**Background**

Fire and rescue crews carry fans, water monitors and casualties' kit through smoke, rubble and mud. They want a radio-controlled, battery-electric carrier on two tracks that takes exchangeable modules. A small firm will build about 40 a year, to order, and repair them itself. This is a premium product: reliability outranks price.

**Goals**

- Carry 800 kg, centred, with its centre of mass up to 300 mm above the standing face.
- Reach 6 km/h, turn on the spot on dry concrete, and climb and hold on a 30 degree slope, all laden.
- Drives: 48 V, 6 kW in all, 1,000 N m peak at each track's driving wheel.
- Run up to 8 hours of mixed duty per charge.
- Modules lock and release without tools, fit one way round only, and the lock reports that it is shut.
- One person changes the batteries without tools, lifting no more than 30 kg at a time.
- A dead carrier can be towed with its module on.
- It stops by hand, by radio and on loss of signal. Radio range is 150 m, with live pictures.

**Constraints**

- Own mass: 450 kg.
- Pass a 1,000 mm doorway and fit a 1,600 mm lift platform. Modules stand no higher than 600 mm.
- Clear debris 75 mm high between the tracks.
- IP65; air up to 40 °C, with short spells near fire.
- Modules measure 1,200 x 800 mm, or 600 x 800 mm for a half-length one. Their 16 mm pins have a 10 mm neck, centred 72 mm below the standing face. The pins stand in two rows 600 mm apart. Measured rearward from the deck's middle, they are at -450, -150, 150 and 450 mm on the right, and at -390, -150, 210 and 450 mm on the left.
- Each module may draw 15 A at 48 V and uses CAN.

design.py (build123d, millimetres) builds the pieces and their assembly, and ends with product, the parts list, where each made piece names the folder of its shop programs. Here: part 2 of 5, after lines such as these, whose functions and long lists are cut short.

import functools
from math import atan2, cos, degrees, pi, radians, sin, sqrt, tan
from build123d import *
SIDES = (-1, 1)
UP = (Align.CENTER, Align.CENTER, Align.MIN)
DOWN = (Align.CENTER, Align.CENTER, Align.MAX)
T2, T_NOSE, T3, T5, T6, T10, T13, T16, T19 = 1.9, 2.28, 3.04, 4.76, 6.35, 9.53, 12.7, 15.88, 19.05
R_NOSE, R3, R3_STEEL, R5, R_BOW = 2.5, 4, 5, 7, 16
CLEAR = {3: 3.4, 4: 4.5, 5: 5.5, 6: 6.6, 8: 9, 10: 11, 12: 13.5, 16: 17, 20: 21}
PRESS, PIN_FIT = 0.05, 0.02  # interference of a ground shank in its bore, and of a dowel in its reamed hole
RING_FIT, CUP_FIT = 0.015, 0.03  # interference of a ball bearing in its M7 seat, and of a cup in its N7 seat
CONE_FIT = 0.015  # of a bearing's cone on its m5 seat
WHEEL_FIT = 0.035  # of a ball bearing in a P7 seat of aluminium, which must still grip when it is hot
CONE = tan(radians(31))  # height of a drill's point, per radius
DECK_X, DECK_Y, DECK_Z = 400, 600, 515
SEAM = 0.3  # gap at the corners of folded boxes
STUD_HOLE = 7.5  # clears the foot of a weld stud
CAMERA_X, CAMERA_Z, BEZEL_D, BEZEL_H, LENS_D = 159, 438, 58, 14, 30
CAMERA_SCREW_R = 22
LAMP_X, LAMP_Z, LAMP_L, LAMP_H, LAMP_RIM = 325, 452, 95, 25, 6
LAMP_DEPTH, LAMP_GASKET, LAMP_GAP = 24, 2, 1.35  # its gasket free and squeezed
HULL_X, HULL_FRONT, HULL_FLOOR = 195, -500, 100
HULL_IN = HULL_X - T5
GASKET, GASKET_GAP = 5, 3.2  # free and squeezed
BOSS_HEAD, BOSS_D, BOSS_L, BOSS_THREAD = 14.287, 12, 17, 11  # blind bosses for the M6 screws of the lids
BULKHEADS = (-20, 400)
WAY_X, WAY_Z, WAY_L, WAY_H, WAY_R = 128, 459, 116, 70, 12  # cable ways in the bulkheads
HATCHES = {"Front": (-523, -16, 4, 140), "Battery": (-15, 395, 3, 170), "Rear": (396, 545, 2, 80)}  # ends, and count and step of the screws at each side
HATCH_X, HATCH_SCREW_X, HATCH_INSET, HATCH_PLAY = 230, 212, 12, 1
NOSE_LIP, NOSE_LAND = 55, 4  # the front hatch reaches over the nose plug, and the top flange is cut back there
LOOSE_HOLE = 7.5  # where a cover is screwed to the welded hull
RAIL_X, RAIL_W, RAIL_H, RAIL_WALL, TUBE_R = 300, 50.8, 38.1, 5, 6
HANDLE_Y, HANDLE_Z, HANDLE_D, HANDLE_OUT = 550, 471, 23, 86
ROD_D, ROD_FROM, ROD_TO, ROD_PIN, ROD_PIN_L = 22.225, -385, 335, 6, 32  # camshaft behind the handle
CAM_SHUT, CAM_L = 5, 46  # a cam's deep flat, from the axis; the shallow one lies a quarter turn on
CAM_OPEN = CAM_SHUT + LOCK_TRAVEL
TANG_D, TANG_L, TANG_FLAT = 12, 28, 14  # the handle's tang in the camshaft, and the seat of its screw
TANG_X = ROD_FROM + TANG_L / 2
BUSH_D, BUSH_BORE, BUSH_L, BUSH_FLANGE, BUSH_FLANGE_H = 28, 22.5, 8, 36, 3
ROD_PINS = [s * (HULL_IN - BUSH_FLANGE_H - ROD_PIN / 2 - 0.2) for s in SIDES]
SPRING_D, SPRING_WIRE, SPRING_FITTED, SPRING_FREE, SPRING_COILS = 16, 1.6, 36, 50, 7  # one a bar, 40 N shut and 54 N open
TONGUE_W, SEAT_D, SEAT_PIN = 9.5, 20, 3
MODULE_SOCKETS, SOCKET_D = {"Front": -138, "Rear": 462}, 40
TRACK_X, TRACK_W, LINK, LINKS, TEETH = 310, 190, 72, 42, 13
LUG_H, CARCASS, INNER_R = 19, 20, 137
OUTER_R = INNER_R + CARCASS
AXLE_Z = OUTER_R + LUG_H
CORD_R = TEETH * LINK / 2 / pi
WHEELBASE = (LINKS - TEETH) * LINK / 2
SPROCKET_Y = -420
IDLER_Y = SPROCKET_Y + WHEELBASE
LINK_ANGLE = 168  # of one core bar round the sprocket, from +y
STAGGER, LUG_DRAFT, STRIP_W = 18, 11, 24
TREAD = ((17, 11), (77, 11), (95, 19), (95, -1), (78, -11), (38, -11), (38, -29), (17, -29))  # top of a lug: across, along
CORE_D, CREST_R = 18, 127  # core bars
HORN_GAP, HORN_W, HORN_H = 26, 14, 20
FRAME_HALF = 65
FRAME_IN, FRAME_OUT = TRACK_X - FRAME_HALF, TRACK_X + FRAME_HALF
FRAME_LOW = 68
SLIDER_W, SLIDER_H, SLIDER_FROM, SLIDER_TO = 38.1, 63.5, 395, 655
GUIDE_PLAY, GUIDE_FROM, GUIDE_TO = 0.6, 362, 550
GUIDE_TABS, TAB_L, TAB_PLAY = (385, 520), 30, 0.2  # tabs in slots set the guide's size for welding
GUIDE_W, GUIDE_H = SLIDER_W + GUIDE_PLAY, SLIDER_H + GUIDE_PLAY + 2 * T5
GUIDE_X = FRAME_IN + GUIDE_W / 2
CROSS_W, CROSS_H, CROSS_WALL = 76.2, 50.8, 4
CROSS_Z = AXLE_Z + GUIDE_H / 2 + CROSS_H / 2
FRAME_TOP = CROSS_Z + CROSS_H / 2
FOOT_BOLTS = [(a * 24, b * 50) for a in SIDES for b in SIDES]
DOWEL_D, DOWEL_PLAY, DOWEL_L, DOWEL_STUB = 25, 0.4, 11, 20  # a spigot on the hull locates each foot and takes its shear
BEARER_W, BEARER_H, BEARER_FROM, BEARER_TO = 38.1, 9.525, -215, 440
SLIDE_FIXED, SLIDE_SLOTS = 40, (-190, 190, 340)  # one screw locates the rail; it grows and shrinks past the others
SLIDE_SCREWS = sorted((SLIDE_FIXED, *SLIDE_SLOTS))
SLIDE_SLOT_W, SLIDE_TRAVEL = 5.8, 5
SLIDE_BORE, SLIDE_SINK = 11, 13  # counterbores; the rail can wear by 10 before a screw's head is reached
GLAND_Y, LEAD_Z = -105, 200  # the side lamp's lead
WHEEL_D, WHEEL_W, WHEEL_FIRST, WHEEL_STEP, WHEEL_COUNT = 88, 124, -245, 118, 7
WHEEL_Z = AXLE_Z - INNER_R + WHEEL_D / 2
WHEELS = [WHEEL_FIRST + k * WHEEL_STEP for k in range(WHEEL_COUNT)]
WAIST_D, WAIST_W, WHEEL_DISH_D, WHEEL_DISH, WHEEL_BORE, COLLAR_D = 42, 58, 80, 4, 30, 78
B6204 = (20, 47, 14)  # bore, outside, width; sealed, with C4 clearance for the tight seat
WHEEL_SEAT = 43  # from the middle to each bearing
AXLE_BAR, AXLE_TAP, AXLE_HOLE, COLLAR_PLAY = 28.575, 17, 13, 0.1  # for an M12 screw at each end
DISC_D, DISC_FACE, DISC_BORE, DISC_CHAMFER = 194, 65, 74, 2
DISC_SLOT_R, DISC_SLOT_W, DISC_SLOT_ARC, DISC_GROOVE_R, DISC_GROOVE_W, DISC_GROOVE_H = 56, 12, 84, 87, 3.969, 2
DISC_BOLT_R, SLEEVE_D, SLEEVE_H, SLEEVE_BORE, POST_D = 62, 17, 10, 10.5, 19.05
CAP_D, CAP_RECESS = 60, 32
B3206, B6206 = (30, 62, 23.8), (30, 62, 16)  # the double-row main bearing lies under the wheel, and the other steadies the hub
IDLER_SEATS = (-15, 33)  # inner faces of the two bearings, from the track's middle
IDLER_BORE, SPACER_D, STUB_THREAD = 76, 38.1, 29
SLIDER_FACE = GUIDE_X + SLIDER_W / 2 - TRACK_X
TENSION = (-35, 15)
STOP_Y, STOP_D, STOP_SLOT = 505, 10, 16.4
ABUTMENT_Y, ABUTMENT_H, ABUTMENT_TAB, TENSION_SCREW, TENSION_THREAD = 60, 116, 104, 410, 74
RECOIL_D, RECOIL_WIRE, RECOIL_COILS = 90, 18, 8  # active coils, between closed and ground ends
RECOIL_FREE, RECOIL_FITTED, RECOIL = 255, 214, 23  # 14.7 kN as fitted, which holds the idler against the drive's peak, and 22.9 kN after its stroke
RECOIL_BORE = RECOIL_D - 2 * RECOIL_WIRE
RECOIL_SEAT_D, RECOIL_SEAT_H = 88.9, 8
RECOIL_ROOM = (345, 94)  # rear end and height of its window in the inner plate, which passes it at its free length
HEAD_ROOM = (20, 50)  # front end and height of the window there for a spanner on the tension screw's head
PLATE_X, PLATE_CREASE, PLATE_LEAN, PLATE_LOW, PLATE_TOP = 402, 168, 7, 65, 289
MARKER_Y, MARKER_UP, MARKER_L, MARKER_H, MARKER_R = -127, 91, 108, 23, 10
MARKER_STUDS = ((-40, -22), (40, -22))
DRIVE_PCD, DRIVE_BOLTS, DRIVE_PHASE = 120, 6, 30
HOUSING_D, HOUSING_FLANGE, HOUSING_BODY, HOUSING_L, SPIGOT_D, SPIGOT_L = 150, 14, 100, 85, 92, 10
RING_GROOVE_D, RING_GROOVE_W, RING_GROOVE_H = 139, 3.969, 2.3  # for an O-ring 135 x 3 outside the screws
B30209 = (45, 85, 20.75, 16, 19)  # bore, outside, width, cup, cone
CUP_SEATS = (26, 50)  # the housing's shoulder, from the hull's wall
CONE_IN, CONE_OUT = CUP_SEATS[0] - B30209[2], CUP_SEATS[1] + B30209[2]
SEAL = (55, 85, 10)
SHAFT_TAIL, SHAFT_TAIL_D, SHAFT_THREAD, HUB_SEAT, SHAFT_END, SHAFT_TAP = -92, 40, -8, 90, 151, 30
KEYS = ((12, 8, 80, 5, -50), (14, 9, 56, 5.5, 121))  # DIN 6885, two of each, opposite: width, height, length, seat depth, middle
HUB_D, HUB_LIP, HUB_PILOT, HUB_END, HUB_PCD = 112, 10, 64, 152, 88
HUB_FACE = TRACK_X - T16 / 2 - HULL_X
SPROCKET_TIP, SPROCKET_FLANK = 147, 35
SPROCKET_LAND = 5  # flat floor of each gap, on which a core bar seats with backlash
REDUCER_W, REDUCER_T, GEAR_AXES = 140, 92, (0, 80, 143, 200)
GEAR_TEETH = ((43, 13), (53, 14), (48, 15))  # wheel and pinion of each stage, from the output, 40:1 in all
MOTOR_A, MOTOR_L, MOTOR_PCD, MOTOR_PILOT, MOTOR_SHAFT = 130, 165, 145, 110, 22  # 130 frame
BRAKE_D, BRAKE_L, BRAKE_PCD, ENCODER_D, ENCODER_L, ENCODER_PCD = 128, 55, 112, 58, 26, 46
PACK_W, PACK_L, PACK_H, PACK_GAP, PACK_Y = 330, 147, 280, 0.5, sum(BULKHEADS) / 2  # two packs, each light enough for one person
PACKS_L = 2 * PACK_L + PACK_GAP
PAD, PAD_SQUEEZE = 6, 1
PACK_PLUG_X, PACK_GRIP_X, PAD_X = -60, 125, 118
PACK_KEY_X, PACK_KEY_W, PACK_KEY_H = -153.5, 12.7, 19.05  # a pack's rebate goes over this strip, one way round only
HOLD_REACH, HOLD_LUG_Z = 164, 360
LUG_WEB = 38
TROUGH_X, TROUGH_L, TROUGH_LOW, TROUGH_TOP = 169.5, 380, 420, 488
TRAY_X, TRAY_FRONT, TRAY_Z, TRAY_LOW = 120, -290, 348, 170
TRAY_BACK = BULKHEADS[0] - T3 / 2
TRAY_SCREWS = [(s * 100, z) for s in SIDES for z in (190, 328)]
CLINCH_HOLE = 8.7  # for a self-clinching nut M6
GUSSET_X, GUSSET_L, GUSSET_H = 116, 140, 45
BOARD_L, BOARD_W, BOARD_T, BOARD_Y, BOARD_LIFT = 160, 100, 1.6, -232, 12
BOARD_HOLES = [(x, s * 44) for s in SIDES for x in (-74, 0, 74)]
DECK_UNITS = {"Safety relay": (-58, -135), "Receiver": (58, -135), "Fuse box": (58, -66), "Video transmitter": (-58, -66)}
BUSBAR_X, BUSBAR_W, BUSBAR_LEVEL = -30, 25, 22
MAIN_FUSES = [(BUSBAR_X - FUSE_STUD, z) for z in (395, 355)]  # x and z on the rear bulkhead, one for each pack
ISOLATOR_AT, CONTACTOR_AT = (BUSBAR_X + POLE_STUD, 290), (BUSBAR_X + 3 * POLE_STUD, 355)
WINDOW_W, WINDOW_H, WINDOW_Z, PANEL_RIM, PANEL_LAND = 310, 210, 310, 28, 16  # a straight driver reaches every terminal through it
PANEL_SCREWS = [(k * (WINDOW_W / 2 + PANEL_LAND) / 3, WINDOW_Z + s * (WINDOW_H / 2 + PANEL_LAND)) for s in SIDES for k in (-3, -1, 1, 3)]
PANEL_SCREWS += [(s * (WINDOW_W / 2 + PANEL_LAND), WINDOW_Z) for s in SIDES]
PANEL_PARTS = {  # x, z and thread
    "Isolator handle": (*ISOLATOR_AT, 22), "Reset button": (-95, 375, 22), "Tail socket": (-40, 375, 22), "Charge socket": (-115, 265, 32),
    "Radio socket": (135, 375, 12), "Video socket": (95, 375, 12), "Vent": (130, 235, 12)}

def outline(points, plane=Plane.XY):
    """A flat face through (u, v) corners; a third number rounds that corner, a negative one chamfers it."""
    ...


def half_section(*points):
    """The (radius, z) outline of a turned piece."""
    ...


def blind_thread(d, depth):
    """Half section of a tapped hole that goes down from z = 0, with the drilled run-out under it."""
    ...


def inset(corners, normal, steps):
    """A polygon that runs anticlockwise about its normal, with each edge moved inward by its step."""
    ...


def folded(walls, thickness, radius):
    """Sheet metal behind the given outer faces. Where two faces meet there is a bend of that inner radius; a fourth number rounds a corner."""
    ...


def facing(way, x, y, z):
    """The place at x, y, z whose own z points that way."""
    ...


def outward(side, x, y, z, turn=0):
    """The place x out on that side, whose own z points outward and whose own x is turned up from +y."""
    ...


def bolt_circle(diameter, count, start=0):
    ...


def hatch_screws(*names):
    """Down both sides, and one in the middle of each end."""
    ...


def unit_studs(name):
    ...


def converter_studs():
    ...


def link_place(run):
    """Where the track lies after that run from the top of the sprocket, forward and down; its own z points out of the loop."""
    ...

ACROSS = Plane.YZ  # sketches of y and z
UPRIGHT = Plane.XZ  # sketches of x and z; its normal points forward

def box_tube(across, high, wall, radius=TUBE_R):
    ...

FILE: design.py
def make_lock_rod():
    depth, bore = TANG_L + 2, TANG_D / 2
    with BuildPart() as rod:
        with BuildSketch(ACROSS.offset(ROD_FROM)):
            Circle(ROD_D / 2)
        extrude(amount=ROD_TO - ROD_FROM)
        with Locations(*[(s * RAIL_X, (CAM_SHUT + ROD_D / 2), 0) for s in SIDES], *[(s * RAIL_X, 0, CAM_OPEN + ROD_D / 2) for s in SIDES]):
            Box(CAM_L, ROD_D, ROD_D, mode=Mode.SUBTRACT)
        with Locations((TANG_X, CAM_OPEN + ROD_D / 2, 0)):
            Box(TANG_FLAT, ROD_D, ROD_D, mode=Mode.SUBTRACT)
        with Locations(*[(x, 0, 0) for x in ROD_PINS]):
            Hole((ROD_PIN - PIN_FIT) / 2)
        with Locations(facing((-1, 0, 0), ROD_FROM, 0, 0)):
            add(revolve(half_section((0, 0), (bore, 0), (bore, -depth), (0, -depth - bore * CONE)), Axis.Z, mode=Mode.PRIVATE), mode=Mode.SUBTRACT)
        with Locations(facing((0, 1, 0), TANG_X, 0, 0)):
            Hole(CLEAR[5] / 2)
    return rod.part


def make_lock_bush():
    """z = 0 lies on the inner face of the hull's ear."""
    bore, flange = BUSH_BORE / 2, BUSH_FLANGE / 2
    with BuildPart() as sleeve:
        revolve(half_section((bore, -BUSH_FLANGE_H), (flange, -BUSH_FLANGE_H), (flange, 0), (BUSH_D / 2, 0), (BUSH_D / 2, BUSH_L, -0.6), (bore, BUSH_L, -0.6)), Axis.Z)
    return sleeve.part


HANDLE_L = DECK_X + HANDLE_OUT + ROD_FROM


def handle_blank():
    tang = TANG_D / 2 - 0.05
    with BuildPart() as blank:
        revolve(half_section((0, -TANG_L), (tang, -TANG_L, -0.8), (tang, 0), (HANDLE_D / 2, 0, -1.5), (HANDLE_D / 2, HANDLE_L, 4), (0, HANDLE_L)), Axis.Z)
    return blank.part


def make_lock_handle():
    """A cross screw through its tang turns the lock rod."""
    with BuildPart() as handle:
        add(handle_blank())
        with Locations(facing((1, 0, 0), 0, 0, -TANG_L / 2)):
            Hole(5 / 2)
    return handle.part


def make_lock_spring():
    with BuildPart() as spring:
        Cylinder(SPRING_D / 2, SPRING_FITTED, align=UP)
        Hole(SPRING_D / 2 - SPRING_WIRE)
    return spring.part


def make_spring_seat():
    with BuildPart() as seat:
        with BuildSketch():
            Circle(SEAT_D / 2)
            Rectangle(TONGUE_W + 0.4, T5 + 0.4, mode=Mode.SUBTRACT)
        extrude(amount=T3)
    return seat.part


# ---------------------------------------------------------------- battery bay and trays


def hatch(name):
    """Lies flush in the deck, on the heads of its bosses."""
    front, rear = HATCHES[name][0] - (NOSE_LIP if name == "Front" else 0), HATCHES[name][1]
    with BuildPart() as lid:
        with BuildSketch():
            with Locations((0, (front + rear) / 2)):
                RectangleRounded(2 * HATCH_X, rear - front, 5)
            with Locations(*hatch_screws(name)):
                Circle(LOOSE_HOLE / 2, mode=Mode.SUBTRACT)
            if name in MODULE_SOCKETS:
                with Locations((0, MODULE_SOCKETS[name])):
                    Circle(SOCKET_D / 2 + 0.25, mode=Mode.SUBTRACT)
        extrude(amount=-T5)
    return lid.part


def make_front_hatch():
    """Over the nose plug, the cameras' screws, the drives, the controllers, the fuse box and the board."""
    return hatch("Front")


def make_battery_hatch():
    return hatch("Battery")


def make_rear_hatch():
    """Over the rear bay's harness."""
    return hatch("Rear")


def make_battery_tray():
    x, y, high = PACK_W / 2 + T3 + PACK_GAP, PACKS_L / 2 + T3 + PACK_GAP, 45
    a, b = x - T3 - SEAM, y - T3 - SEAM
    ends = [[(-a, s * y, 0), (a, s * y, 0), (a, s * y, high, 5), (-a, s * y, high, 5)] for s in SIDES]
    flanks = [[(s * x, -b, 0), (s * x, b, 0), (s * x, b, high, 5), (s * x, -b, high, 5)] for s in SIDES]
    with BuildPart() as tray:
        add(folded([[(-x, -y, 0), (x, -y, 0), (x, y, 0), (-x, y, 0)], *ends, *flanks], T3, R3_STEEL))
        with BuildSketch():
            RectangleRounded(2 * PAD_X - 56, PACKS_L - 130, 20)
        extrude(amount=T3, mode=Mode.SUBTRACT)
    return tray.part


def make_battery_key():
    with BuildPart() as strip:
        Box(PACK_KEY_W, PACKS_L - 20, PACK_KEY_H, align=UP)
    return strip.part


def make_battery_pad():
    """Two lie under the packs and one under the hold-down bar."""
    with BuildPart() as pad:
        with BuildSketch():
            RectangleRounded(45, PACKS_L - 20, 5)
        extrude(amount=PAD)
    return pad.part


def make_hold_down_bar():
    with BuildPart() as bar:
        with BuildSketch():
            RectangleRounded(45, 2 * HOLD_REACH + 26, 8)
            with GridLocations(1, 2 * HOLD_REACH, 1, 2):
                Circle(CLEAR[10] / 2, mode=Mode.SUBTRACT)
        extrude(amount=T6)
    return bar.part


def make_hold_down_lug():
    root = BULKHEADS[1] - T3 / 2 - PACK_Y - HOLD_REACH
    with BuildPart() as lug:
        extrude(outline([(-40, root), (-12, -12, 8), (12, -12, 8), (40, root)]), T10)
        Hole(10 / 2)
    return lug.part


def make_lug_web():
    """Leads the hold-down's pull from a lug to the floor."""
    with BuildPart() as web:
        Box(T3, LUG_WEB, HOLD_LUG_Z - HULL_FLOOR - T5, align=(Align.CENTER, Align.MAX, Align.MAX))
    return web.part


def make_cable_trough():
    """Carries the harness along a wall, and keeps the battery off it."""
    half = TROUGH_L / 2
    floor = [(TROUGH_X, -half, TROUGH_LOW), (HULL_IN, -half, TROUGH_LOW), (HULL_IN, half, TROUGH_LOW), (TROUGH_X, half, TROUGH_LOW)]
    guard = [(TROUGH_X, -half, TROUGH_LOW), (TROUGH_X, half, TROUGH_LOW), (TROUGH_X, half, TROUGH_TOP, 12), (TROUGH_X, -half, TROUGH_TOP, 12)]
    with BuildPart() as trough:
        add(folded([floor, guard], T2, R_NOSE))
    return trough.part


def make_tray_gusset():
    back, top = TRAY_BACK - T3, TRAY_Z - T3
    with BuildPart() as gusset:
        extrude(outline([(back, top, -R3), (back - GUSSET_L, top), (back - GUSSET_L, top - 4), (back - 4, top - GUSSET_H), (back, top - GUSSET_H)], ACROSS), T3 / 2, both=True)
    return gusset.part


def make_electronics_tray():
    shelf = [(-TRAY_X, TRAY_FRONT, TRAY_Z, -32), (TRAY_X, TRAY_FRONT, TRAY_Z, -32), (TRAY_X, TRAY_BACK, TRAY_Z), (-TRAY_X, TRAY_BACK, TRAY_Z)]
    back = [(-TRAY_X, TRAY_BACK, TRAY_Z), (TRAY_X, TRAY_BACK, TRAY_Z), (TRAY_X, TRAY_BACK, TRAY_LOW, 6), (-TRAY_X, TRAY_BACK, TRAY_LOW, 6)]
    with BuildPart() as tray:
        add(folded([shelf, back], T3, R3))
        with BuildSketch(Plane.XY.offset(TRAY_Z)):
            with Locations(*[(x + a, y + b) for name, (x, y) in DECK_UNITS.items() for a, b in unit_studs(name)]):
                Circle(4 / 2)
            with Locations(*[(x, BOARD_Y + y) for x, y in BOARD_HOLES]):
                Circle(4.2 / 2)
        extrude(amount=-T3, mode=Mode.SUBTRACT)
        with BuildSketch(UPRIGHT.offset(-TRAY_BACK)):
            with Locations(*TRAY_SCREWS):
                Circle(CLINCH_HOLE / 2)
            with Locations(*converter_studs()):
                Circle(4 / 2)
        extrude(amount=T3, mode=Mode.SUBTRACT)
    return tray.part


def make_vehicle_board():
    with BuildPart() as board:
        with BuildSketch():
            Rectangle(BOARD_L, BOARD_W)
            with Locations(*BOARD_HOLES):
                Circle(3.2 / 2, mode=Mode.SUBTRACT)
        extrude(amount=BOARD_T)
    return board.part


def busbar(*heights):
    """Tinned copper, 119 mm2, on M10 studs at those heights."""
    with BuildPart() as bar:
        with BuildSketch(UPRIGHT):
            with Locations((0, (min(heights) + max(heights)) / 2)):
                RectangleRounded(BUSBAR_W, max(heights) - min(heights) + BUSBAR_W, 4)
            with Locations(*[(0, z) for z in heights]):
                Circle(CLEAR[10] / 2, mode=Mode.SUBTRACT)
        extrude(amount=-T5)
    return bar.part


def make_fuse_busbar():
    """From both main fuses to the isolator."""
    return busbar(ISOLATOR_AT[1], *[z for _, z in MAIN_FUSES])


def make_contactor_busbar():
    """From the isolator to the contactor."""
    return busbar(ISOLATOR_AT[1], CONTACTOR_AT[1])


def panel_face(hole):
    with BuildSketch(UPRIGHT) as face:
        with Locations((0, WINDOW_Z)):
            RectangleRounded(WINDOW_W + 2 * PANEL_RIM, WINDOW_H + 2 * PANEL_RIM, 11)
        with Locations(*PANEL_SCREWS):
            Circle(hole / 2, mode=Mode.SUBTRACT)
    return face.sketch


def make_rear_panel():
    with BuildPart() as panel:
        extrude(panel_face(CLEAR[6]), T3)
        for x, z, thread in PANEL_PARTS.values():
            with Locations(facing((0, 1, 0), x, 0, z)):
                Hole(thread / 2 + 0.15)  # 22.3 for the switches, IEC 60947-5-1
    return panel.part


def make_panel_gasket():
    with BuildPart() as gasket:
        extrude(panel_face(BOSS_HEAD + 0.3), -GASKET)
        with BuildSketch(UPRIGHT):
            with Locations((0, WINDOW_Z)):
                RectangleRounded(WINDOW_W, WINDOW_H, 12)
        extrude(amount=-GASKET, mode=Mode.SUBTRACT)
    return gasket.part


# ---------------------------------------------------------------- track frames


def frame_plate(corners, windows):
    """A plate of a track frame, with a hole for each road wheel's screw."""
    with BuildPart() as plate:
        with BuildSketch(ACROSS):
            add(outline(corners))
            with Locations(*[(y, WHEEL_Z) for y in WHEELS]):
                Circle(AXLE_HOLE / 2, mode=Mode.SUBTRACT)
            for y, z, length, high in windows:
                with Locations((y, z)):
                    RectangleRounded(length, high, min(high / 2 - 1, 20), mode=Mode.SUBTRACT)
        extrude(amount=T6 / 2, both=True)
    return plate.part


def guide_slots():
    """Where the tabs of the guide's two strips go through a wall."""
    with BuildSketch(ACROSS) as slots:
        with Locations(*[(y, AXLE_Z + s * (GUIDE_H - T5) / 2) for y in GUIDE_TABS for s in SIDES]):
            Rectangle(TAB_L + TAB_PLAY, T5 + TAB_PLAY)
    return slots.sketch


def make_inner_plate():
    """It is also the inner wall of the slider's guide."""
    corners = [(-272, FRAME_LOW, 8), (495, FRAME_LOW, 8), (GUIDE_TO, 130, 8), (GUIDE_TO, 222, 8), (470, FRAME_TOP, 8), (-80, FRAME_TOP, 8), (-235, 222, 20), (-272, 110, 20)]
    with BuildPart() as plate:
        add(frame_plate(corners, []))
        extrude(guide_slots(), T6, both=True, mode=Mode.SUBTRACT)
        with BuildSketch(ACROSS):
            for end, high in (HEAD_ROOM, RECOIL_ROOM):
                low, top = AXLE_Z - high / 2, AXLE_Z + high / 2
                add(outline([(ABUTMENT_Y, low), (end, low, 15), (end, top, 15), (ABUTMENT_Y, top)]))
            with Locations((ABUTMENT_Y, AXLE_Z)):
                Rectangle(T13 + TAB_PLAY, ABUTMENT_TAB + TAB_PLAY)
            with Locations(*[(y, CROSS_Z + 5) for y in BULKHEADS]):
                RectangleRounded(CROSS_W + 0.4, CROSS_H + 10, TUBE_R - 1)
            with Locations((GLAND_Y, LEAD_Z)):
                Circle(12 / 2)
        extrude(amount=T6, both=True, mode=Mode.SUBTRACT)
    return plate.part


def make_outer_plate():
    """Its nose guards the sprocket's hub and carries the side plate; windows let tools at the tensioner and the hub's screw"""
    corners = [(-543, 138, 14), (-330, 125, 30), (-275, FRAME_LOW, 8), (495, FRAME_LOW, 8), (474, 160, 30), (474, 232, 8), (442, FRAME_TOP), (-62, FRAME_TOP),
               (-70, 222, 8), (-400, 222, 60), (-543, 172, 14)]
    return frame_plate(corners, [(5, 160, 90, 90), (275, 180, 180, 80), (-130, 165, 120, 50), (SPROCKET_Y, AXLE_Z, 30, 30)])


def make_cross_tube():
    with BuildPart() as tube:
        extrude(ACROSS * box_tube(CROSS_W, CROSS_H, CROSS_WALL), FRAME_OUT - HULL_X - T13)
    return tube.part


def make_frame_foot():
    with BuildPart() as foot:
        with BuildSketch():
            RectangleRounded(CROSS_W + 24, CROSS_H + 84, 10)
            Circle(DOWEL_D / 2, mode=Mode.SUBTRACT)
            with Locations(*FOOT_BOLTS):
                Circle(12 / 2, mode=Mode.SUBTRACT)
        extrude(amount=T13)
    return foot.part


def make_slider_guide():
    """One lies over the slider and one under it. The ends of the upper slot stop the tensioner, and the lower lets mud out"""
    with BuildPart() as guide:
        with BuildSketch():
            with Locations((0, (GUIDE_FROM + GUIDE_TO) / 2)):
                Rectangle(GUIDE_W, GUIDE_TO - GUIDE_FROM)
            with Locations(*[(0, y) for y in GUIDE_TABS]):
                Rectangle(GUIDE_W + 2 * T6, TAB_L)
            with Locations((0, STOP_Y + sum(TENSION) / 2)):
                SlotCenterToCenter(TENSION[1] - TENSION[0], STOP_SLOT, rotation=90, mode=Mode.SUBTRACT)
        extrude(amount=T5 / 2, both=True)
    return guide.part


def make_guide_cheek():
    """The outer wall of the slider's guide"""
    with BuildPart() as cheek:
        with Locations((0, (GUIDE_FROM + GUIDE_TO) / 2, AXLE_Z)):
            Box(T6, GUIDE_TO - GUIDE_FROM, GUIDE_H)
        extrude(guide_slots(), T6, both=True, mode=Mode.SUBTRACT)
    return cheek.part


def make_abutment():
    """Its tab goes through the inner plate, and backs the whole seat of the recoil spring."""
    with BuildPart() as plate:
        with BuildSketch(UPRIGHT):
            Rectangle(2 * FRAME_HALF, ABUTMENT_H)
            with Locations((GUIDE_X - TRACK_X, 0)):
                RectangleRounded(RECOIL_SEAT_D + 4, ABUTMENT_TAB, 3)
                Circle(CLEAR[20] / 2, mode=Mode.SUBTRACT)
        extrude(amount=T13 / 2, both=True)
    return plate.part


def make_recoil_spring():
    """As fitted. The nut on the tension screw winds it down from its free length"""
    return make_ring(RECOIL_D, RECOIL_BORE, RECOIL_FITTED)


RECOIL_PILOT = (RECOIL_FITTED - RECOIL) / 2


def make_recoil_seat():
    """One at each end of the spring. Under a stone the tension screw slides forward through the front one, until their pilots meet"""
    bore, pilot = CLEAR[20] / 2, RECOIL_BORE / 2 - 1
    with BuildPart() as seat:
        revolve(half_section((bore, 0), (RECOIL_SEAT_D / 2, 0), (RECOIL_SEAT_D / 2, RECOIL_SEAT_H), (pilot, RECOIL_SEAT_H), (pilot, RECOIL_SEAT_H + RECOIL_PILOT, -2),
                             (bore, RECOIL_SEAT_H + RECOIL_PILOT)), Axis.Z)
    return seat.part


def make_rail_bearer():
    with BuildPart() as bar:
        with Locations((0, (BEARER_FROM + BEARER_TO) / 2)):
            Box(BEARER_W, BEARER_TO - BEARER_FROM, BEARER_H, align=UP)
        with Locations(*[(0, y) for y in SLIDE_SCREWS]):
            Hole(5 / 2)
    return bar.part


SLIDE_H = AXLE_Z + CREST_R - FRAME_TOP - BEARER_H


def make_slide_rail():
    """A wear strip of high-density polyethylene: it carries the upper run by its core bars, between the horns"""
    front, rear = BEARER_FROM - 20, BEARER_TO + 20
    with BuildPart() as rail:
        extrude(outline([(front, 0), (rear, 0), (rear, SLIDE_H - 14, 4), (rear - 35, SLIDE_H, 40), (front + 35, SLIDE_H, 40), (front, SLIDE_H - 14, 4)], ACROSS), T19 / 2, both=True)
        with Locations((0, SLIDE_FIXED, SLIDE_H)):
            CounterBoreHole(CLEAR[5] / 2, SLIDE_BORE / 2, SLIDE_SINK)
        for width, depth in ((SLIDE_BORE, SLIDE_SINK), (SLIDE_SLOT_W, SLIDE_H)):
            with BuildSketch(Plane.XY.offset(SLIDE_H)):
                with Locations(*[(0, y) for y in SLIDE_SLOTS]):
                    SlotCenterToCenter(SLIDE_TRAVEL, width, rotation=90)
            extrude(amount=-depth, mode=Mode.SUBTRACT)
    return rail.part


PLATE_POST_L = PLATE_X - T3 - FRAME_OUT - T6


def make_plate_post():
    with BuildPart() as post:
        Cylinder(POST_D / 2, PLATE_POST_L, align=UP)
        chamfer(post.edges().sort_by(Axis.Z)[-1], 0.5)
        Hole(8 / 2)
    return post.part

# ---------------------------------------------------------------- road wheels


def make_road_wheel():
    tread, face, seat = WHEEL_D / 2, WHEEL_W / 2, (B6204[1] - WHEEL_FIT) / 2
    half = [(WAIST_D / 2, WAIST_W / 2), (tread, WAIST_W / 2, -1), (tread, face, -1.5), (WHEEL_DISH_D / 2, face, -0.5), (WHEEL_DISH_D / 2, face - WHEEL_DISH),
            (seat, face - WHEEL_DISH, -0.8), (seat, WHEEL_SEAT), (seat - 3.5, WHEEL_SEAT), (seat - 3.5, WHEEL_SEAT - 1.5), (WHEEL_BORE / 2, WHEEL_SEAT - 1.5)]
    with BuildPart() as wheel:
        revolve(half_section(*half, *[(p[0], -p[1], *p[2:]) for p in reversed(half)]), Axis.Z)
    return wheel.part


def make_wheel_axle():
    """The screws draw the frame's plates onto its own ends, so that no bearing or collar bears their pull."""
    half = [(AXLE_BAR / 2, WHEEL_SEAT), (B6204[0] / 2, WHEEL_SEAT), (B6204[0] / 2, FRAME_HALF, -0.5), (0, FRAME_HALF)]
    with BuildPart() as axle:
        revolve(half_section(*half, *[(p[0], -p[1], *p[2:]) for p in reversed(half)]), Axis.Z)
        with Locations(*[facing((0, 0, s), 0, 0, s * FRAME_HALF) for s in SIDES]):
            add(revolve(blind_thread(12, AXLE_TAP), Axis.Z, mode=Mode.PRIVATE), mode=Mode.SUBTRACT)
    return axle.part


COLLAR_L = FRAME_HALF - WHEEL_SEAT - B6204[2] - COLLAR_PLAY


def make_wheel_collar():
    """Locates a bearing's inner ring and shields its seal from mud."""
    bore = B6204[0] / 2 + 0.05
    with BuildPart() as collar:
        revolve(half_section((bore, 0, -0.5), (13, 0), (13, 2), (COLLAR_D / 2, 2, -0.5), (COLLAR_D / 2, COLLAR_L - 2, -0.5), (30, COLLAR_L - 2), (28, COLLAR_L), (bore, COLLAR_L)), Axis.Z)
    return collar.part


# ---------------------------------------------------------------- idlers; z = 0 is the track's middle


def make_idler_wheel():
    with BuildPart() as wheel:
        with BuildSketch():
            Circle(CREST_R)
            Circle(IDLER_BORE / 2, mode=Mode.SUBTRACT)
            with PolarLocations(DISC_BOLT_R, 2):
                Circle(10 / 2, mode=Mode.SUBTRACT)
            with PolarLocations(81, 6, start_angle=30):
                Circle(27, mode=Mode.SUBTRACT)
        extrude(amount=T16 / 2, both=True)
        chamfer(wheel.edges().filter_by(GeomType.CIRCLE).filter_by(lambda e: abs(e.radius - IDLER_BORE / 2) < 0.01).sort_by(Axis.Z)[-1], 1)
    return wheel.part


def make_idler_hub():
    """Two screws clamp it between the wheel and the disc."""
    seat, inner, back = (B6206[1] - RING_FIT) / 2, IDLER_SEATS[0] - 1, DISC_FACE - T13
    with BuildPart() as hub:
        revolve(half_section((seat, inner, -0.8), (IDLER_BORE / 2 - 0.02, inner, -1), (IDLER_BORE / 2 - 0.02, T16 / 2), (41, T16 / 2), (41, back), (DISC_BORE / 2 - 0.05, back),
                             (DISC_BORE / 2 - 0.05, DISC_FACE, -1), (seat, DISC_FACE, -0.8), (seat, IDLER_SEATS[1]), (seat - 3.5, IDLER_SEATS[1]),
                             (seat - 3.5, IDLER_SEATS[0] + B3206[2]), (seat, IDLER_SEATS[0] + B3206[2])), Axis.Z)
    return hub.part


def make_idler_disc():
    with BuildPart() as disc:
        with BuildSketch():
            Circle(DISC_D / 2)
            Circle(DISC_BORE / 2, mode=Mode.SUBTRACT)
            with PolarLocations(DISC_BOLT_R, 2):
                Circle(CLEAR[10] / 2, mode=Mode.SUBTRACT)
            for middle in (90, 270):
                SlotArc(Edge.make_circle(DISC_SLOT_R, start_angle=middle - DISC_SLOT_ARC / 2, end_angle=middle + DISC_SLOT_ARC / 2), DISC_SLOT_W, mode=Mode.SUBTRACT)
        extrude(amount=-T13)
        chamfer(disc.edges().filter_by(GeomType.CIRCLE).group_by(Axis.Z)[-1].sort_by(SortBy.RADIUS)[-1], DISC_CHAMFER)
        with BuildSketch():
            Circle(DISC_GROOVE_R + DISC_GROOVE_W / 2)
            Circle(DISC_GROOVE_R - DISC_GROOVE_W / 2, mode=Mode.SUBTRACT)
        extrude(amount=-DISC_GROOVE_H, mode=Mode.SUBTRACT)
    return disc.part


def bush(outside, bore, length):
    with BuildPart() as piece:
        Cylinder(outside / 2, length, align=UP)
        chamfer(piece.edges().sort_by(Axis.Z)[-1], 0.5)
        Hole(bore / 2)
    return piece.part


DISC_POST_L = DISC_FACE - T13 - T16 / 2 - 0.2  # just short, so that the hub is clamped first
SPACER_L = IDLER_SEATS[1] - IDLER_SEATS[0] - B3206[2]


def make_disc_post():
    return bush(POST_D, SLEEVE_BORE, DISC_POST_L)


def make_disc_sleeve():
    return bush(SLEEVE_D, SLEEVE_BORE, SLEEVE_H)


def make_bearing_spacer():
    return bush(SPACER_D, B6206[0] + 0.2, SPACER_L)


STUB_END = IDLER_SEATS[1] + B6206[2] - 0.5


def make_stub_axle():
    shank, back = (B6206[0] + PRESS) / 2, SLIDER_FACE - SLIDER_W + 1
    with BuildPart() as axle:
        revolve(half_section((0, back), (shank, back, -1), (shank, SLIDER_FACE), (18.5, SLIDER_FACE), (18.5, IDLER_SEATS[0]), (B6206[0] / 2, IDLER_SEATS[0]),
                             (B6206[0] / 2, STUB_END, -1), (0, STUB_END)), Axis.Z)
        with Locations((0, 0, STUB_END)):
            add(revolve(blind_thread(16, STUB_THREAD), Axis.Z, mode=Mode.PRIVATE), mode=Mode.SUBTRACT)
    return axle.part


CAP_H, CAP_FLOOR = 17, 5


def make_idler_cap():
    """Clamps the inner rings, and closes the hub but for a labyrinth gap."""
    with BuildPart() as cap:
        revolve(half_section((CLEAR[16] / 2, 0), (18.5, 0), (18.5, 2), (CAP_D / 2, 2), (CAP_D / 2, CAP_H, -1.5), (CAP_RECESS / 2, CAP_H, -1),
                             (CAP_RECESS / 2, CAP_FLOOR), (CLEAR[16] / 2, CAP_FLOOR)), Axis.Z)
    return cap.part


def make_slider():
    with BuildPart() as slider:
        with BuildSketch(UPRIGHT.offset(-SLIDER_TO)):
            RectangleRounded(SLIDER_W, SLIDER_H, 2)
        extrude(amount=SLIDER_TO - SLIDER_FROM)
        with Locations(outward(1, 0, IDLER_Y, 0)):
            Hole(B6206[0] / 2)
        chamfer(slider.edges().filter_by(GeomType.CIRCLE).filter_by(lambda e: abs(e.radius - B6206[0] / 2) < 0.01).sort_by(Axis.X)[-1], 0.8)
        with Locations(facing((0, -1, 0), 0, SLIDER_FROM, 0)):
            add(revolve(blind_thread(20, TENSION_THREAD), Axis.Z, mode=Mode.PRIVATE), mode=Mode.SUBTRACT)
        with Locations((0, STOP_Y, SLIDER_H / 2)):
            add(revolve(blind_thread(STOP_D, 19), Axis.Z, mode=Mode.PRIVATE), mode=Mode.SUBTRACT)
    return slider.part


# ---------------------------------------------------------------- final drives; z = 0 is the hull's outer face


def make_bearing_housing():
    seat = (B30209[1] - CUP_FIT) / 2
    with BuildPart() as housing:
        revolve(half_section((seat, -SPIGOT_L, -0.8), (SPIGOT_D / 2 - 0.02, -SPIGOT_L, -0.8), (SPIGOT_D / 2 - 0.02, 0), (HOUSING_D / 2, 0, -0.5), (HOUSING_D / 2, HOUSING_FLANGE, -1),
                             (HOUSING_BODY / 2, HOUSING_FLANGE, 1.5), (HOUSING_BODY / 2, HOUSING_L, -1), (seat, HOUSING_L, -1), (seat, CUP_SEATS[1]), (seat - 4, CUP_SEATS[1]),
                             (seat - 4, CUP_SEATS[0]), (seat, CUP_SEATS[0])), Axis.Z)
        with PolarLocations(DRIVE_PCD / 2, DRIVE_BOLTS, DRIVE_PHASE):
            Hole(CLEAR[10] / 2)
        with BuildSketch():
            Circle((RING_GROOVE_D + RING_GROOVE_W) / 2)
            Circle((RING_GROOVE_D - RING_GROOVE_W) / 2, mode=Mode.SUBTRACT)
        extrude(amount=RING_GROOVE_H, mode=Mode.SUBTRACT)
    return housing.part


SHAFT_RELIEF = (CONE_IN - 2, CONE_IN + 1)
CONE_SEAT_D, RELIEF_BEVEL = B30209[0] + CONE_FIT, 0.5  # the bevel leads the cones onto their seat
KEY_SEATS = (SHAFT_TAIL_D / 2 - KEYS[0][3], B30209[0] / 2 - KEYS[1][3])


def make_drive_shaft():
    bore, seat, land, tail = B30209[0] / 2, CONE_SEAT_D / 2, SEAL[0] / 2, SHAFT_TAIL_D / 2 - 0.01
    with BuildPart() as shaft:
        revolve(half_section((0, SHAFT_TAIL), (tail, SHAFT_TAIL, -1.5), (tail, SHAFT_THREAD), (bore, SHAFT_THREAD, -1), (bore, SHAFT_RELIEF[0], -RELIEF_BEVEL), (bore - 1.2, SHAFT_RELIEF[0]),
                             (bore - 1.2, SHAFT_RELIEF[1]), (seat, SHAFT_RELIEF[1], -RELIEF_BEVEL), (seat, CONE_OUT), (land, CONE_OUT), (land, HUB_SEAT, -1.5), (bore - 0.01, HUB_SEAT),
                             (bore - 0.01, SHAFT_END, -1), (0, SHAFT_END)), Axis.Z)
        for (width, _, length, _, middle), floor in zip(KEYS, KEY_SEATS):
            with BuildSketch(*[ACROSS.rotated((0, 0, turn)).offset(floor) for turn in (0, 180)]):
                with Locations((0, middle)):
                    SlotOverall(length, width, rotation=90)
            extrude(amount=width, mode=Mode.SUBTRACT)
        with Locations((0, 0, SHAFT_END)):
            add(revolve(blind_thread(16, SHAFT_TAP), Axis.Z, mode=Mode.PRIVATE), mode=Mode.SUBTRACT)
    return shaft.part


HUB_KEYWAY = KEY_SEATS[1] + KEYS[1][1] + 0.3


def make_sprocket_hub():
    """Its lip reaches over the housing and keeps mud off the seal."""
    bore, lip, pilot = B30209[0] / 2, HOUSING_BODY / 2 + 1, HUB_PILOT / 2
    with BuildPart() as hub:
        revolve(half_section((bore, HUB_SEAT, -1), (lip, HUB_SEAT), (lip, HUB_SEAT - HUB_LIP, -0.5), (HUB_D / 2, HUB_SEAT - HUB_LIP, -1), (HUB_D / 2, HUB_FACE, -1),
                             (pilot, HUB_FACE), (pilot, HUB_END, -1), (bore, HUB_END)), Axis.Z)
        with Locations((0, 0, HUB_SEAT)):
            Box(2 * HUB_KEYWAY, KEYS[1][0], HUB_END - HUB_SEAT, align=UP, mode=Mode.SUBTRACT)
        with PolarLocations(HUB_PCD / 2, 6, 30):
            Hole(12 / 2)
    return hub.part


def make_sprocket():
    """For 72 pitch core bars; a gap lies on its own +x."""
    root, flank = CORE_D / 2 + 0.5, radians(SPROCKET_FLANK)
    corner = SPROCKET_LAND / 2 + root * tan(pi / 4 - flank / 2)
    mouth = corner + 30 * tan(flank)
    with BuildPart() as sprocket:
        with BuildSketch() as plate:
            Circle(SPROCKET_TIP)
            with PolarLocations(0, TEETH):
                add(outline([(CREST_R, corner, root), (CREST_R, -corner, root), (CREST_R + 30, -mouth), (CREST_R + 30, mouth)]), mode=Mode.SUBTRACT)
            fillet(plate.vertices().filter_by(lambda v: Vector(v).length > SPROCKET_TIP - 0.01), 8)
            Circle(HUB_PILOT / 2 + 0.15, mode=Mode.SUBTRACT)
            with PolarLocations(HUB_PCD / 2, 6, 30):
                Circle(CLEAR[12] / 2, mode=Mode.SUBTRACT)
            with PolarLocations(87, 6):
                Circle(22, mode=Mode.SUBTRACT)
        extrude(amount=T16)
    return sprocket.part


END_WASHER_D, END_WASHER_H = 60.325, 8


def make_end_washer():
    return bush(END_WASHER_D, CLEAR[16], END_WASHER_H)


# ---------------------------------------------------------------- bought: tracks and drives


@functools.cache
def make_left_track():
    """Its origin is the sprocket's middle."""
    normal, sunk, proud, taper = Vector(0, 0, 1), 6, 4, tan(radians(LUG_DRAFT))
    runs = [radians(LINK_ANGLE - 90) * CORD_R + k * LINK for k in range(LINKS)]
    top = [Vector(u, v) for u, v in reversed(TREAD)]
    free = [0 if a.X == b.X == TRACK_W / 2 else taper for a, b in zip(top, top[1:] + top[:1])]
    with BuildPart() as lug:
        loft([outline([(p.X, p.Y) for p in inset(top, normal, [f * (z - AXLE_Z) for f in free])], Plane.XY.offset(z)) for z in (OUTER_R - sunk, AXLE_Z + proud)], ruled=True)
    with BuildPart() as core:
        with BuildSketch(ACROSS):
            add(outline([(-CORE_D / 2, OUTER_R - 6), (-CORE_D / 2, CREST_R, CORE_D / 2 - 1), (CORE_D / 2, CREST_R, CORE_D / 2 - 1), (CORE_D / 2, OUTER_R - 6)]))
        extrude(amount=HORN_GAP / 2 + 1, both=True)
        for s in SIDES:
            with BuildSketch(Plane.XY.offset(INNER_R + 2)):
                with Locations((s * (HORN_GAP + HORN_W) / 2, 0)):
                    Rectangle(HORN_W, 36)
            with BuildSketch(Plane.XY.offset(INNER_R - HORN_H)):
                with Locations((s * (HORN_GAP + HORN_W - 4) / 2, 0)):
                    Rectangle(HORN_W - 4, 14)
            loft(ruled=True)
    with BuildPart() as track:
        with Locations(*[link_place(run + STAGGER / 2) for run in runs]):
            add(lug.part)
        with Locations(*[link_place(run - STAGGER / 2) for run in runs]):
            add(lug.part.mirror(Plane.YZ))
        extrude(track_band(AXLE_Z, INNER_R), TRACK_W, both=True, mode=Mode.INTERSECT)
        extrude(track_band(OUTER_R, INNER_R), TRACK_W / 2, both=True)
        extrude(track_band(OUTER_R + 1, OUTER_R - 3), STRIP_W / 2, both=True, mode=Mode.SUBTRACT)
        extrude(track_band(CORD_R, INNER_R - 1), HORN_GAP / 2, both=True, mode=Mode.SUBTRACT)
        with Locations(*[link_place(run + LINK * step) * Pos(0, 0, OUTER_R - 3) for run in runs for step in (0.22, 0.72)]):
            Box(STRIP_W - 1, 3.5, 4, mode=Mode.SUBTRACT)
        with Locations(*map(link_place, runs)):
            add(core.part)
    return track.part


def track_band(outer, inner):
    with BuildSketch(ACROSS) as band:
        with Locations((WHEELBASE / 2, 0)):
            SlotCenterToCenter(WHEELBASE, 2 * outer)
            SlotCenterToCenter(WHEELBASE, 2 * inner, mode=Mode.SUBTRACT)
    return band.sketch


def make_right_track():
    with BuildPart() as track:
        add(make_left_track().mirror(Plane.YZ))
    return track.part


GEAR_ROOM = (-76, -24)
MOTOR_BOLTS = bolt_circle(MOTOR_PCD, 4, 45)


def make_reducer_case():
    """z = 0 is its mounting face, and the output is on the z axis."""
    half, end = REDUCER_W / 2, GEAR_AXES[3] + REDUCER_W / 2
    with BuildPart() as case:
        with BuildSketch():
            add(outline([(0, -half), (end, -half, 16), (end, half, 16), (0, half)]))
            Circle(half)
        extrude(amount=-REDUCER_T)
        with BuildSketch(Plane.XY.offset(GEAR_ROOM[0])):
            with Locations((GEAR_AXES[3] / 2, 0)):
                SlotCenterToCenter(GEAR_AXES[3], REDUCER_W - 16)
        extrude(amount=GEAR_ROOM[1] - GEAR_ROOM[0], mode=Mode.SUBTRACT)
        Hole(56.1 / 2)
        Cylinder(SPIGOT_D / 2, SPIGOT_L - T5 + 0.5, align=DOWN, mode=Mode.SUBTRACT)
        with Locations(*[(x, 0, sum(GEAR_ROOM) / 2) for x in GEAR_AXES[1:3]]):
            Cylinder(25.1 / 2, 72.4, mode=Mode.SUBTRACT)
        with Locations((GEAR_AXES[3], 0, -REDUCER_T)):
            Cylinder(MOTOR_PILOT / 2, 6, align=UP, mode=Mode.SUBTRACT)
            Cylinder(36.1 / 2, 20, align=UP, mode=Mode.SUBTRACT)
            with Locations(*MOTOR_BOLTS):
                Cylinder(8 / 2, 15.5, align=UP, mode=Mode.SUBTRACT)
        with PolarLocations(DRIVE_PCD / 2, DRIVE_BOLTS, DRIVE_PHASE):
            Hole(10 / 2, 20)
    return case.part


def gear_radius(stage, pinion):
    """Just inside the pitch circle."""
    return (GEAR_AXES[stage + 1] - GEAR_AXES[stage]) * GEAR_TEETH[stage][pinion] / sum(GEAR_TEETH[stage]) - 0.25


def gear_shaft(*steps):
    """Plain steps of (radius, from, to) along z."""
    with BuildPart() as shaft:
        for radius, low, high in steps:
            with Locations((0, 0, low)):
                Cylinder(radius, high - low, align=UP)
    return shaft.part


def make_reducer_output():
    with BuildPart() as output:
        add(gear_shaft((28, -REDUCER_T, -8), (gear_radius(0, 0), -58, -26), (29.5, GEAR_ROOM[0] + 0.1, GEAR_ROOM[1] - 0.1)))
        Cylinder(SHAFT_TAIL_D / 2, REDUCER_T - 2, align=DOWN, mode=Mode.SUBTRACT)
        Box(2 * (KEY_SEATS[0] + KEYS[0][1] + 0.3), KEYS[0][0], REDUCER_T - 2, align=DOWN, mode=Mode.SUBTRACT)
    return output.part


def make_reducer_third_shaft():
    return gear_shaft((12.5, -86, -14), (gear_radius(0, 1), -59, GEAR_ROOM[1] - 0.1), (gear_radius(1, 0), GEAR_ROOM[0] + 0.1, -59))


def make_reducer_second_shaft():
    return gear_shaft((12.5, -86, -14), (gear_radius(1, 1), GEAR_ROOM[0] + 0.1, -44), (gear_radius(2, 0), -44, GEAR_ROOM[1] - 0.1))


def make_reducer_input():
    with BuildPart() as pinion:
        add(gear_shaft((18, -85, -46), (21, GEAR_ROOM[0] + 0.1, -70), (gear_radius(2, 1), -46, GEAR_ROOM[1] - 0.1)))
        with Locations((0, 0, -85)):
            Cylinder(MOTOR_SHAFT / 2, 38, align=UP, mode=Mode.SUBTRACT)
            Box(MOTOR_SHAFT / 2 + 2.8, 6, 38, align=(Align.MIN, Align.CENTER, Align.MIN), mode=Mode.SUBTRACT)
    return pinion.part


MOTOR_FLANGE, MOTOR_PORTS, MOTOR_BOX = 12, (-30, -44, -58, -72), 82


def make_motor_case():
    """Finned. z = 0 is its flange; the terminal box on +x has three phase glands and the socket of the Hall sensors."""
    with BuildPart() as case:
        with BuildSketch():
            RectangleRounded(MOTOR_A, MOTOR_A, 10)
            with Locations(*MOTOR_BOLTS):
                Circle(CLEAR[8] / 2, mode=Mode.SUBTRACT)
        extrude(amount=-MOTOR_FLANGE)
        Cylinder(MOTOR_PILOT / 2 - 0.02, 5, align=UP)
        extrude(outline([(a * MOTOR_A / 2, b * MOTOR_A / 2, -40) for a, b in ((-1, -1), (1, -1), (1, 1), (-1, 1))]), -MOTOR_L)
        with Locations(*[(0, 0, -z) for z in range(MOTOR_FLANGE + 10, MOTOR_L - 15, 8)]):
            add(make_ring(2 * MOTOR_A, MOTOR_A - 12, 5), mode=Mode.SUBTRACT)
        with Locations((MOTOR_BOX - 18, 0, sum(MOTOR_PORTS) / 4)):
            Box(24, 40, 62)
        with Locations(*[facing((1, 0, 0), MOTOR_BOX - 6, 0, z) for z in MOTOR_PORTS]):
            Cylinder(6, 6, align=UP)
        with Locations((0, 0, -MOTOR_L / 2)):
            Cylinder(56, MOTOR_L - 36, mode=Mode.SUBTRACT)
        Hole(25.1 / 2)
        with Locations(*[(x, y, -MOTOR_L) for x, y in bolt_circle(BRAKE_PCD, 3, 60)]):
            Hole(6 / 2, 14)
    return case.part


def make_motor_stator():
    with BuildPart() as stator:
        add(gear_shaft((56, -MOTOR_L + 36, -36), (50, -MOTOR_L + 21, -21)))
        Hole(35.6)
    return stator.part


def make_motor_rotor():
    with BuildPart() as rotor:
        add(gear_shaft((MOTOR_SHAFT / 2, 0, 44), (12.5, -MOTOR_L, 0), (17, -MOTOR_L + 18.1, -18.1), (35, -MOTOR_L + 36, -36), (10, -MOTOR_L - 25, -MOTOR_L),
                       (5, -MOTOR_L - BRAKE_L - 16, -MOTOR_L)))
        with Locations((0, 0, 26), (-1, 0, -MOTOR_L - 12)):
            Box(MOTOR_SHAFT / 2 + 2.5, 6, 22, align=(Align.MIN, Align.CENTER, Align.CENTER))
    return rotor.part


LEVER_R, LEVER_Z, LEVER_T, BRAKE_PORT = 89, -14, 6, -25


def make_brake_body():
    """z = 0 lies on the motor. A Bowden cable releases it: the wire pulls the lever on +x."""
    with BuildPart() as brake:
        Cylinder(BRAKE_D / 2, BRAKE_L - 8, align=DOWN)
        Cylinder(46, BRAKE_L, align=DOWN)
        with Locations(*[(BRAKE_D / 2 + 10, 0, z) for z in (LEVER_Z, LEVER_Z - 30)]):
            Box(44, 14, LEVER_T)
        with Locations((LEVER_R, 0, LEVER_Z - 30)):
            Cylinder(5.5 / 2, LEVER_T, mode=Mode.SUBTRACT)
        with Locations(Rot(0, 0, BRAKE_PORT) * facing((1, 0, 0), BRAKE_D / 2 - 2, 0, -36)):
            Cylinder(5, 10, align=UP)
        with Locations((0, 0, -4)):
            Cylinder(49, 12, align=DOWN, mode=Mode.SUBTRACT)
        Cylinder(20, 28, align=DOWN, mode=Mode.SUBTRACT)
        Hole(10)
        with PolarLocations(BRAKE_PCD / 2, 3, 60):
            Hole(CLEAR[6] / 2)
        with Locations(*[(x, y, -BRAKE_L) for x, y in bolt_circle(ENCODER_PCD, 2, 90)]):
            Hole(3 / 2, 8)
    return brake.part


def make_brake_disc():
    with BuildPart() as disc:
        add(gear_shaft((47.5, -15.9, -4.1), (18, -24, 0)))
        Hole(10)
        Box(12.8, 6, 24, align=(Align.MIN, Align.CENTER, Align.MAX), mode=Mode.SUBTRACT)
    return disc.part


def make_encoder():
    with BuildPart() as encoder:
        Cylinder(ENCODER_D / 2, 4, align=DOWN)
        Cylinder(19, ENCODER_L, align=DOWN)
        with Locations(facing((1, 0, 0), 15, 0, -15)):
            Cylinder(6, 16, align=UP)
        Cylinder(5.5, 18, align=DOWN, mode=Mode.SUBTRACT)
        with PolarLocations(ENCODER_PCD / 2, 2, 90):
            Hole(CLEAR[3] / 2)
    return encoder.part


# ---------------------------------------------------------------- bought: standard parts

CAP_HEAD = {3: (5.5, 2.5), 4: (7, 3), 5: (8.5, 4), 6: (10, 5), 8: (13, 6), 10: (16, 8), 12: (18, 10), 16: (24, 14)}  # head, key
BUTTON_HEAD = {4: (7.6, 2.5), 5: (9.5, 3), 6: (10.5, 4), 8: (14, 5), 10: (17.5, 6)}
NUT = {4: (7, 3.2), 5: (8, 4.7), 6: (10, 5.2), 10: (16, 8.4), 20: (30, 18)}  # across flats, height


def socket_screw(d, length, head, top, key, depth):
    with BuildPart() as screw:
        revolve(half_section((0, -length), (d / 2, -length, -min(0.6, d / 8)), *head, (0, top)), Axis.Z)
        with BuildSketch(Plane.XY.offset(top)):
            RegularPolygon(key / 2, 6, major_radius=False)
        extrude(amount=-depth, mode=Mode.SUBTRACT)
    return screw.part


def make_cap_screw(d, length):
    head, key = CAP_HEAD[d]
    return socket_screw(d, length, [(d / 2, 0), (head / 2, 0), (head / 2, d, -d / 11)], d, key, 0.55 * d)


def make_flange_screw(d, length):
    head, key = CAP_HEAD[d]
    return socket_screw(d, length, [(d / 2, 0), (d, 0), (d, 0.15 * d), (head / 2, 0.25 * d), (head / 2, d, -d / 11)], d, key, 0.55 * d)


def make_button_screw(d, length):
    head, key = BUTTON_HEAD[d]
    high = 0.55 * d
    return socket_screw(d, length, [(d / 2, 0), (head / 2, 0), (head / 2, 0.15 * high), (0.42 * head, 0.65 * high, 0.3 * head), (0.22 * head, high)], high, key, 0.6 * high)


def make_countersunk_screw(d, length):
    return socket_screw(d, length, [(d / 2, -0.62 * d), (1.12 * d, 0)], 0, BUTTON_HEAD[d][1], 0.4 * d)


def make_nut(d, flats=None, high=None):
    flats, high = flats or NUT[d][0], high or NUT[d][1]
    with BuildPart() as nut:
        with BuildSketch():
            RegularPolygon(flats / 2, 6, major_radius=False)
        extrude(amount=high)
        revolve(half_section((d / 2, 0), (flats / 2, 0), (0.6 * flats, 0.06 * flats), (0.6 * flats, high - 0.06 * flats), (flats / 2, high), (d / 2, high)), Axis.Z, mode=Mode.INTERSECT)
    return nut.part


def make_tension_screw():
    return make_pin(20, TENSION_SCREW, DOWN)


def make_panel_nut(d):
    return make_nut(d, d + 6, 6)


def make_flange_nut(d):
    with BuildPart() as nut:
        add(make_nut(d, high=d))
        add(make_ring({5: 11.8, 6: 14.2}[d], d, 1))
    return nut.part


def make_insert_nut(d):
    """With a nylon ring."""
    flats, high = NUT[d]
    with BuildPart() as nut:
        add(make_nut(d))
        revolve(half_section((d / 2, high), (0.47 * flats, high), (0.4 * flats, 1.25 * d), (d / 2, 1.25 * d)), Axis.Z)
    return nut.part


def make_clinch_nut():
    with BuildPart() as nut:
        Cylinder(11 / 2, 4, align=UP)
        Cylinder(CLINCH_HOLE / 2, 0.9, align=DOWN)
        Hole(6 / 2)
    return nut.part


def make_clinch_stud(d, length):
    with BuildPart() as stud:
        revolve(half_section((0, 0), (d / 2, 0), (d / 2, length, -0.12 * d), (0, length)), Axis.Z)
    return stud.part


def make_wing_nut():
    with BuildPart() as nut:
        Cone(10, 8, 13, align=UP)
        extrude(outline([(-8, 4), (8, 4), (25, 23), (17, 26), (7, 13), (-7, 13), (-17, 26), (-25, 23)], UPRIGHT), 2, both=True)
        Hole(10 / 2)
    return nut.part


def make_ring(outside, bore, high):
    with BuildPart() as ring:
        Cylinder(outside / 2, high, align=UP)
        Hole(bore / 2)
    return ring.part


def make_pin(d, length, way=UP):
    with BuildPart() as pin:
        Cylinder(d / 2, length, align=way)
        chamfer(pin.edges().filter_by(GeomType.CIRCLE), min(0.6, d / 10))
    return pin.part


def make_weld_stud(d, length):
    with BuildPart() as stud:
        Cylinder((d + 1.5) / 2, 0.8, align=UP)
        Cylinder(d / 2, length, align=UP)
    return stud.part


def make_inner_ring(size):
    return make_ring(size[0] + 0.32 * (size[1] - size[0]), size[0], size[2])


def make_outer_ring(size):
    """With its balls, cage and seals."""
    bore, outside, width = size[0] / 2 + 0.16 * (size[1] - size[0]) + 0.05, size[1] / 2, size[2]
    lip = outside - 0.13 * (size[1] - size[0])
    with BuildPart() as ring:
        revolve(half_section((bore, 0.4), (lip, 0.4), (lip, 0), (outside, 0, -0.6), (outside, width, -0.6), (lip, width), (lip, width - 0.4), (bore, width - 0.4)), Axis.Z)
    return ring.part


def make_bearing_cup():
    with BuildPart() as cup:
        revolve(half_section((35.5, 0), (B30209[1] / 2, 0, -1), (B30209[1] / 2, B30209[3]), (39.5, B30209[3])), Axis.Z)
    return cup.part


def make_bearing_cone():
    """With its rollers and cage."""
    bore, _, width, cup, cone = B30209
    with BuildPart() as ring:
        revolve(half_section((bore / 2, width - cone), (35.45 + (width - cone) / 4, width - cone), (39.45, cup), (31, cup + 2), (31, width), (bore / 2, width, -1)), Axis.Z)
    return ring.part


def make_shaft_seal():
    bore, outside, high = SEAL[0] / 2, SEAL[1] / 2, SEAL[2]
    with BuildPart() as seal:
        revolve(half_section((bore - 0.2, 1), (bore + 3, 1), (bore + 3, high - 3), (outside - 3, high - 3), (outside - 3, 0), (outside, 0, -0.6), (outside, high), (bore - 0.2, high)), Axis.Z)
    return seal.part


SHAFT_NUT_H = 12


def make_shaft_nut():
    with BuildPart() as nut:
        add(make_ring(65, B30209[0], SHAFT_NUT_H))
        with PolarLocations(32.5, 4):
            Box(5, 6, SHAFT_NUT_H, align=UP, mode=Mode.SUBTRACT)
    return nut.part


def make_key(width, high, length):
    with BuildPart() as key:
        with BuildSketch(ACROSS):
            SlotOverall(length, width, rotation=90)
        extrude(amount=high)
    return key.part


def make_o_ring():
    with BuildPart() as ring:
        Torus((135 + 3) / 2, 1.5)
    return ring.part


def make_grommet(hole, bore, wall):
    """Its groove lies from z = 0 down."""
    r = hole / 2
    with BuildPart() as grommet:
        revolve(half_section((bore / 2, 2), (r + 1.5, 2, 1), (r + 1.5, 0), (r, 0), (r, -wall), (r + 1.5, -wall), (r + 1.5, -wall - 2, 1), (bore / 2, -wall - 2)), Axis.Z)
    return grommet.part


def make_edge_guard():
    with BuildPart() as guard:
        for grow, high, mode in ((2, T3 + 3, Mode.ADD), (-2, T3 + 3, Mode.SUBTRACT)):
            with BuildSketch(UPRIGHT):
                RectangleRounded(WAY_L + 2 * grow, WAY_H + 2 * grow, WAY_R + grow)
            extrude(amount=high / 2, both=True, mode=mode)
        with BuildSketch(UPRIGHT):
            Rectangle(WAY_L + 10, WAY_H + 10)
            RectangleRounded(WAY_L, WAY_H, WAY_R, mode=Mode.SUBTRACT)
        extrude(amount=T3 / 2, both=True, mode=Mode.SUBTRACT)
    return guard.part


def make_gland():
    with BuildPart() as gland:
        add(gear_shaft((6, -8, 22), (8.3, 5.5, 19)))
        with BuildSketch():
            RegularPolygon(7.5, 6, major_radius=False)
        extrude(amount=3.5)
        Hole(2.6)
    return gland.part


def make_drain_plug():
    with BuildPart() as plug:
        add(gear_shaft((8, -8, 0), (10.5, 0, 3)))
        with BuildSketch(Plane.XY.offset(3)):
            RegularPolygon(4, 6, major_radius=False)
        extrude(amount=-6, mode=Mode.SUBTRACT)
    return plug.part


# ---------------------------------------------------------------- bought: lamps, cameras and electrics

CAMERA_FLANGE, CAMERA_DEPTH = 3, 36
CAMERA_FRONT = T3 + T_NOSE + BEZEL_H - 7


def make_camera():
    """z = 0 lies on the back of the carrier."""
    with BuildPart() as camera:
        add(gear_shaft((CAMERA_SCREW_R + 5, -CAMERA_FLANGE, 0), (17.5, -CAMERA_DEPTH + 8, 0), (6, -CAMERA_DEPTH, 0), (LENS_D / 2, 0, CAMERA_FRONT)))
        with Locations((0, 0, CAMERA_FRONT)):
            Cylinder(10, 3, align=DOWN, mode=Mode.SUBTRACT)
        with PolarLocations(CAMERA_SCREW_R, 3, 90):
            Hole(CLEAR[4] / 2)
    return camera.part


def make_camera_lens():
    with BuildPart() as lens:
        with BuildSketch(UPRIGHT):
            with BuildLine():
                Polyline((0, 3), (0, -3), (10, -3), (10, 0))
                RadiusArc((10, 0), (0, 3), -109 / 6)
            make_face()
        revolve(axis=Axis.Z)
    return lens.part


def make_headlamp():
    """z = 0 lies on its gasket."""
    with BuildPart() as lamp:
        with BuildSketch():
            SlotOverall(LAMP_L + 2 * LAMP_RIM, LAMP_H + 2 * LAMP_RIM)
        extrude(amount=2)
        chamfer(lamp.edges().group_by(Axis.Z)[-1], 1)
        with BuildSketch():
            SlotOverall(LAMP_L + 1, LAMP_H + 1)
        extrude(amount=-LAMP_DEPTH)
        with BuildSketch(Plane.XY.offset(2)):
            SlotOverall(LAMP_L, LAMP_H)
        extrude(amount=-1.5, mode=Mode.SUBTRACT)
        with Locations((0, 0, -LAMP_DEPTH)):
            Hole(5 / 2, 10)
    return lamp.part


def make_headlamp_lens():
    with BuildPart() as lens:
        with BuildSketch(Plane.XY.offset(0.5)):
            SlotOverall(LAMP_L, LAMP_H)
        extrude(amount=2)
    return lens.part


MARKER_DEPTH = 18


def make_side_lamp():
    """z = 0 lies on the back of the side plate."""
    with BuildPart() as lamp:
        with BuildSketch():
            RectangleRounded(MARKER_L + 6, MARKER_H + 6, MARKER_R + 3)
        extrude(amount=-MARKER_DEPTH)
        with BuildSketch():
            with Locations(*[(x, y + 4) for x, y in MARKER_STUDS]):
                SlotOverall(22, 14, rotation=90)
            with Locations(*MARKER_STUDS):
                Circle(STUD_HOLE / 2, mode=Mode.SUBTRACT)
        extrude(amount=-3)
    return lamp.part


def make_side_lamp_lens():
    with BuildPart() as lens:
        with BuildSketch():
            RectangleRounded(MARKER_L, MARKER_H, MARKER_R)
        extrude(amount=T3 + 0.5)
    return lens.part
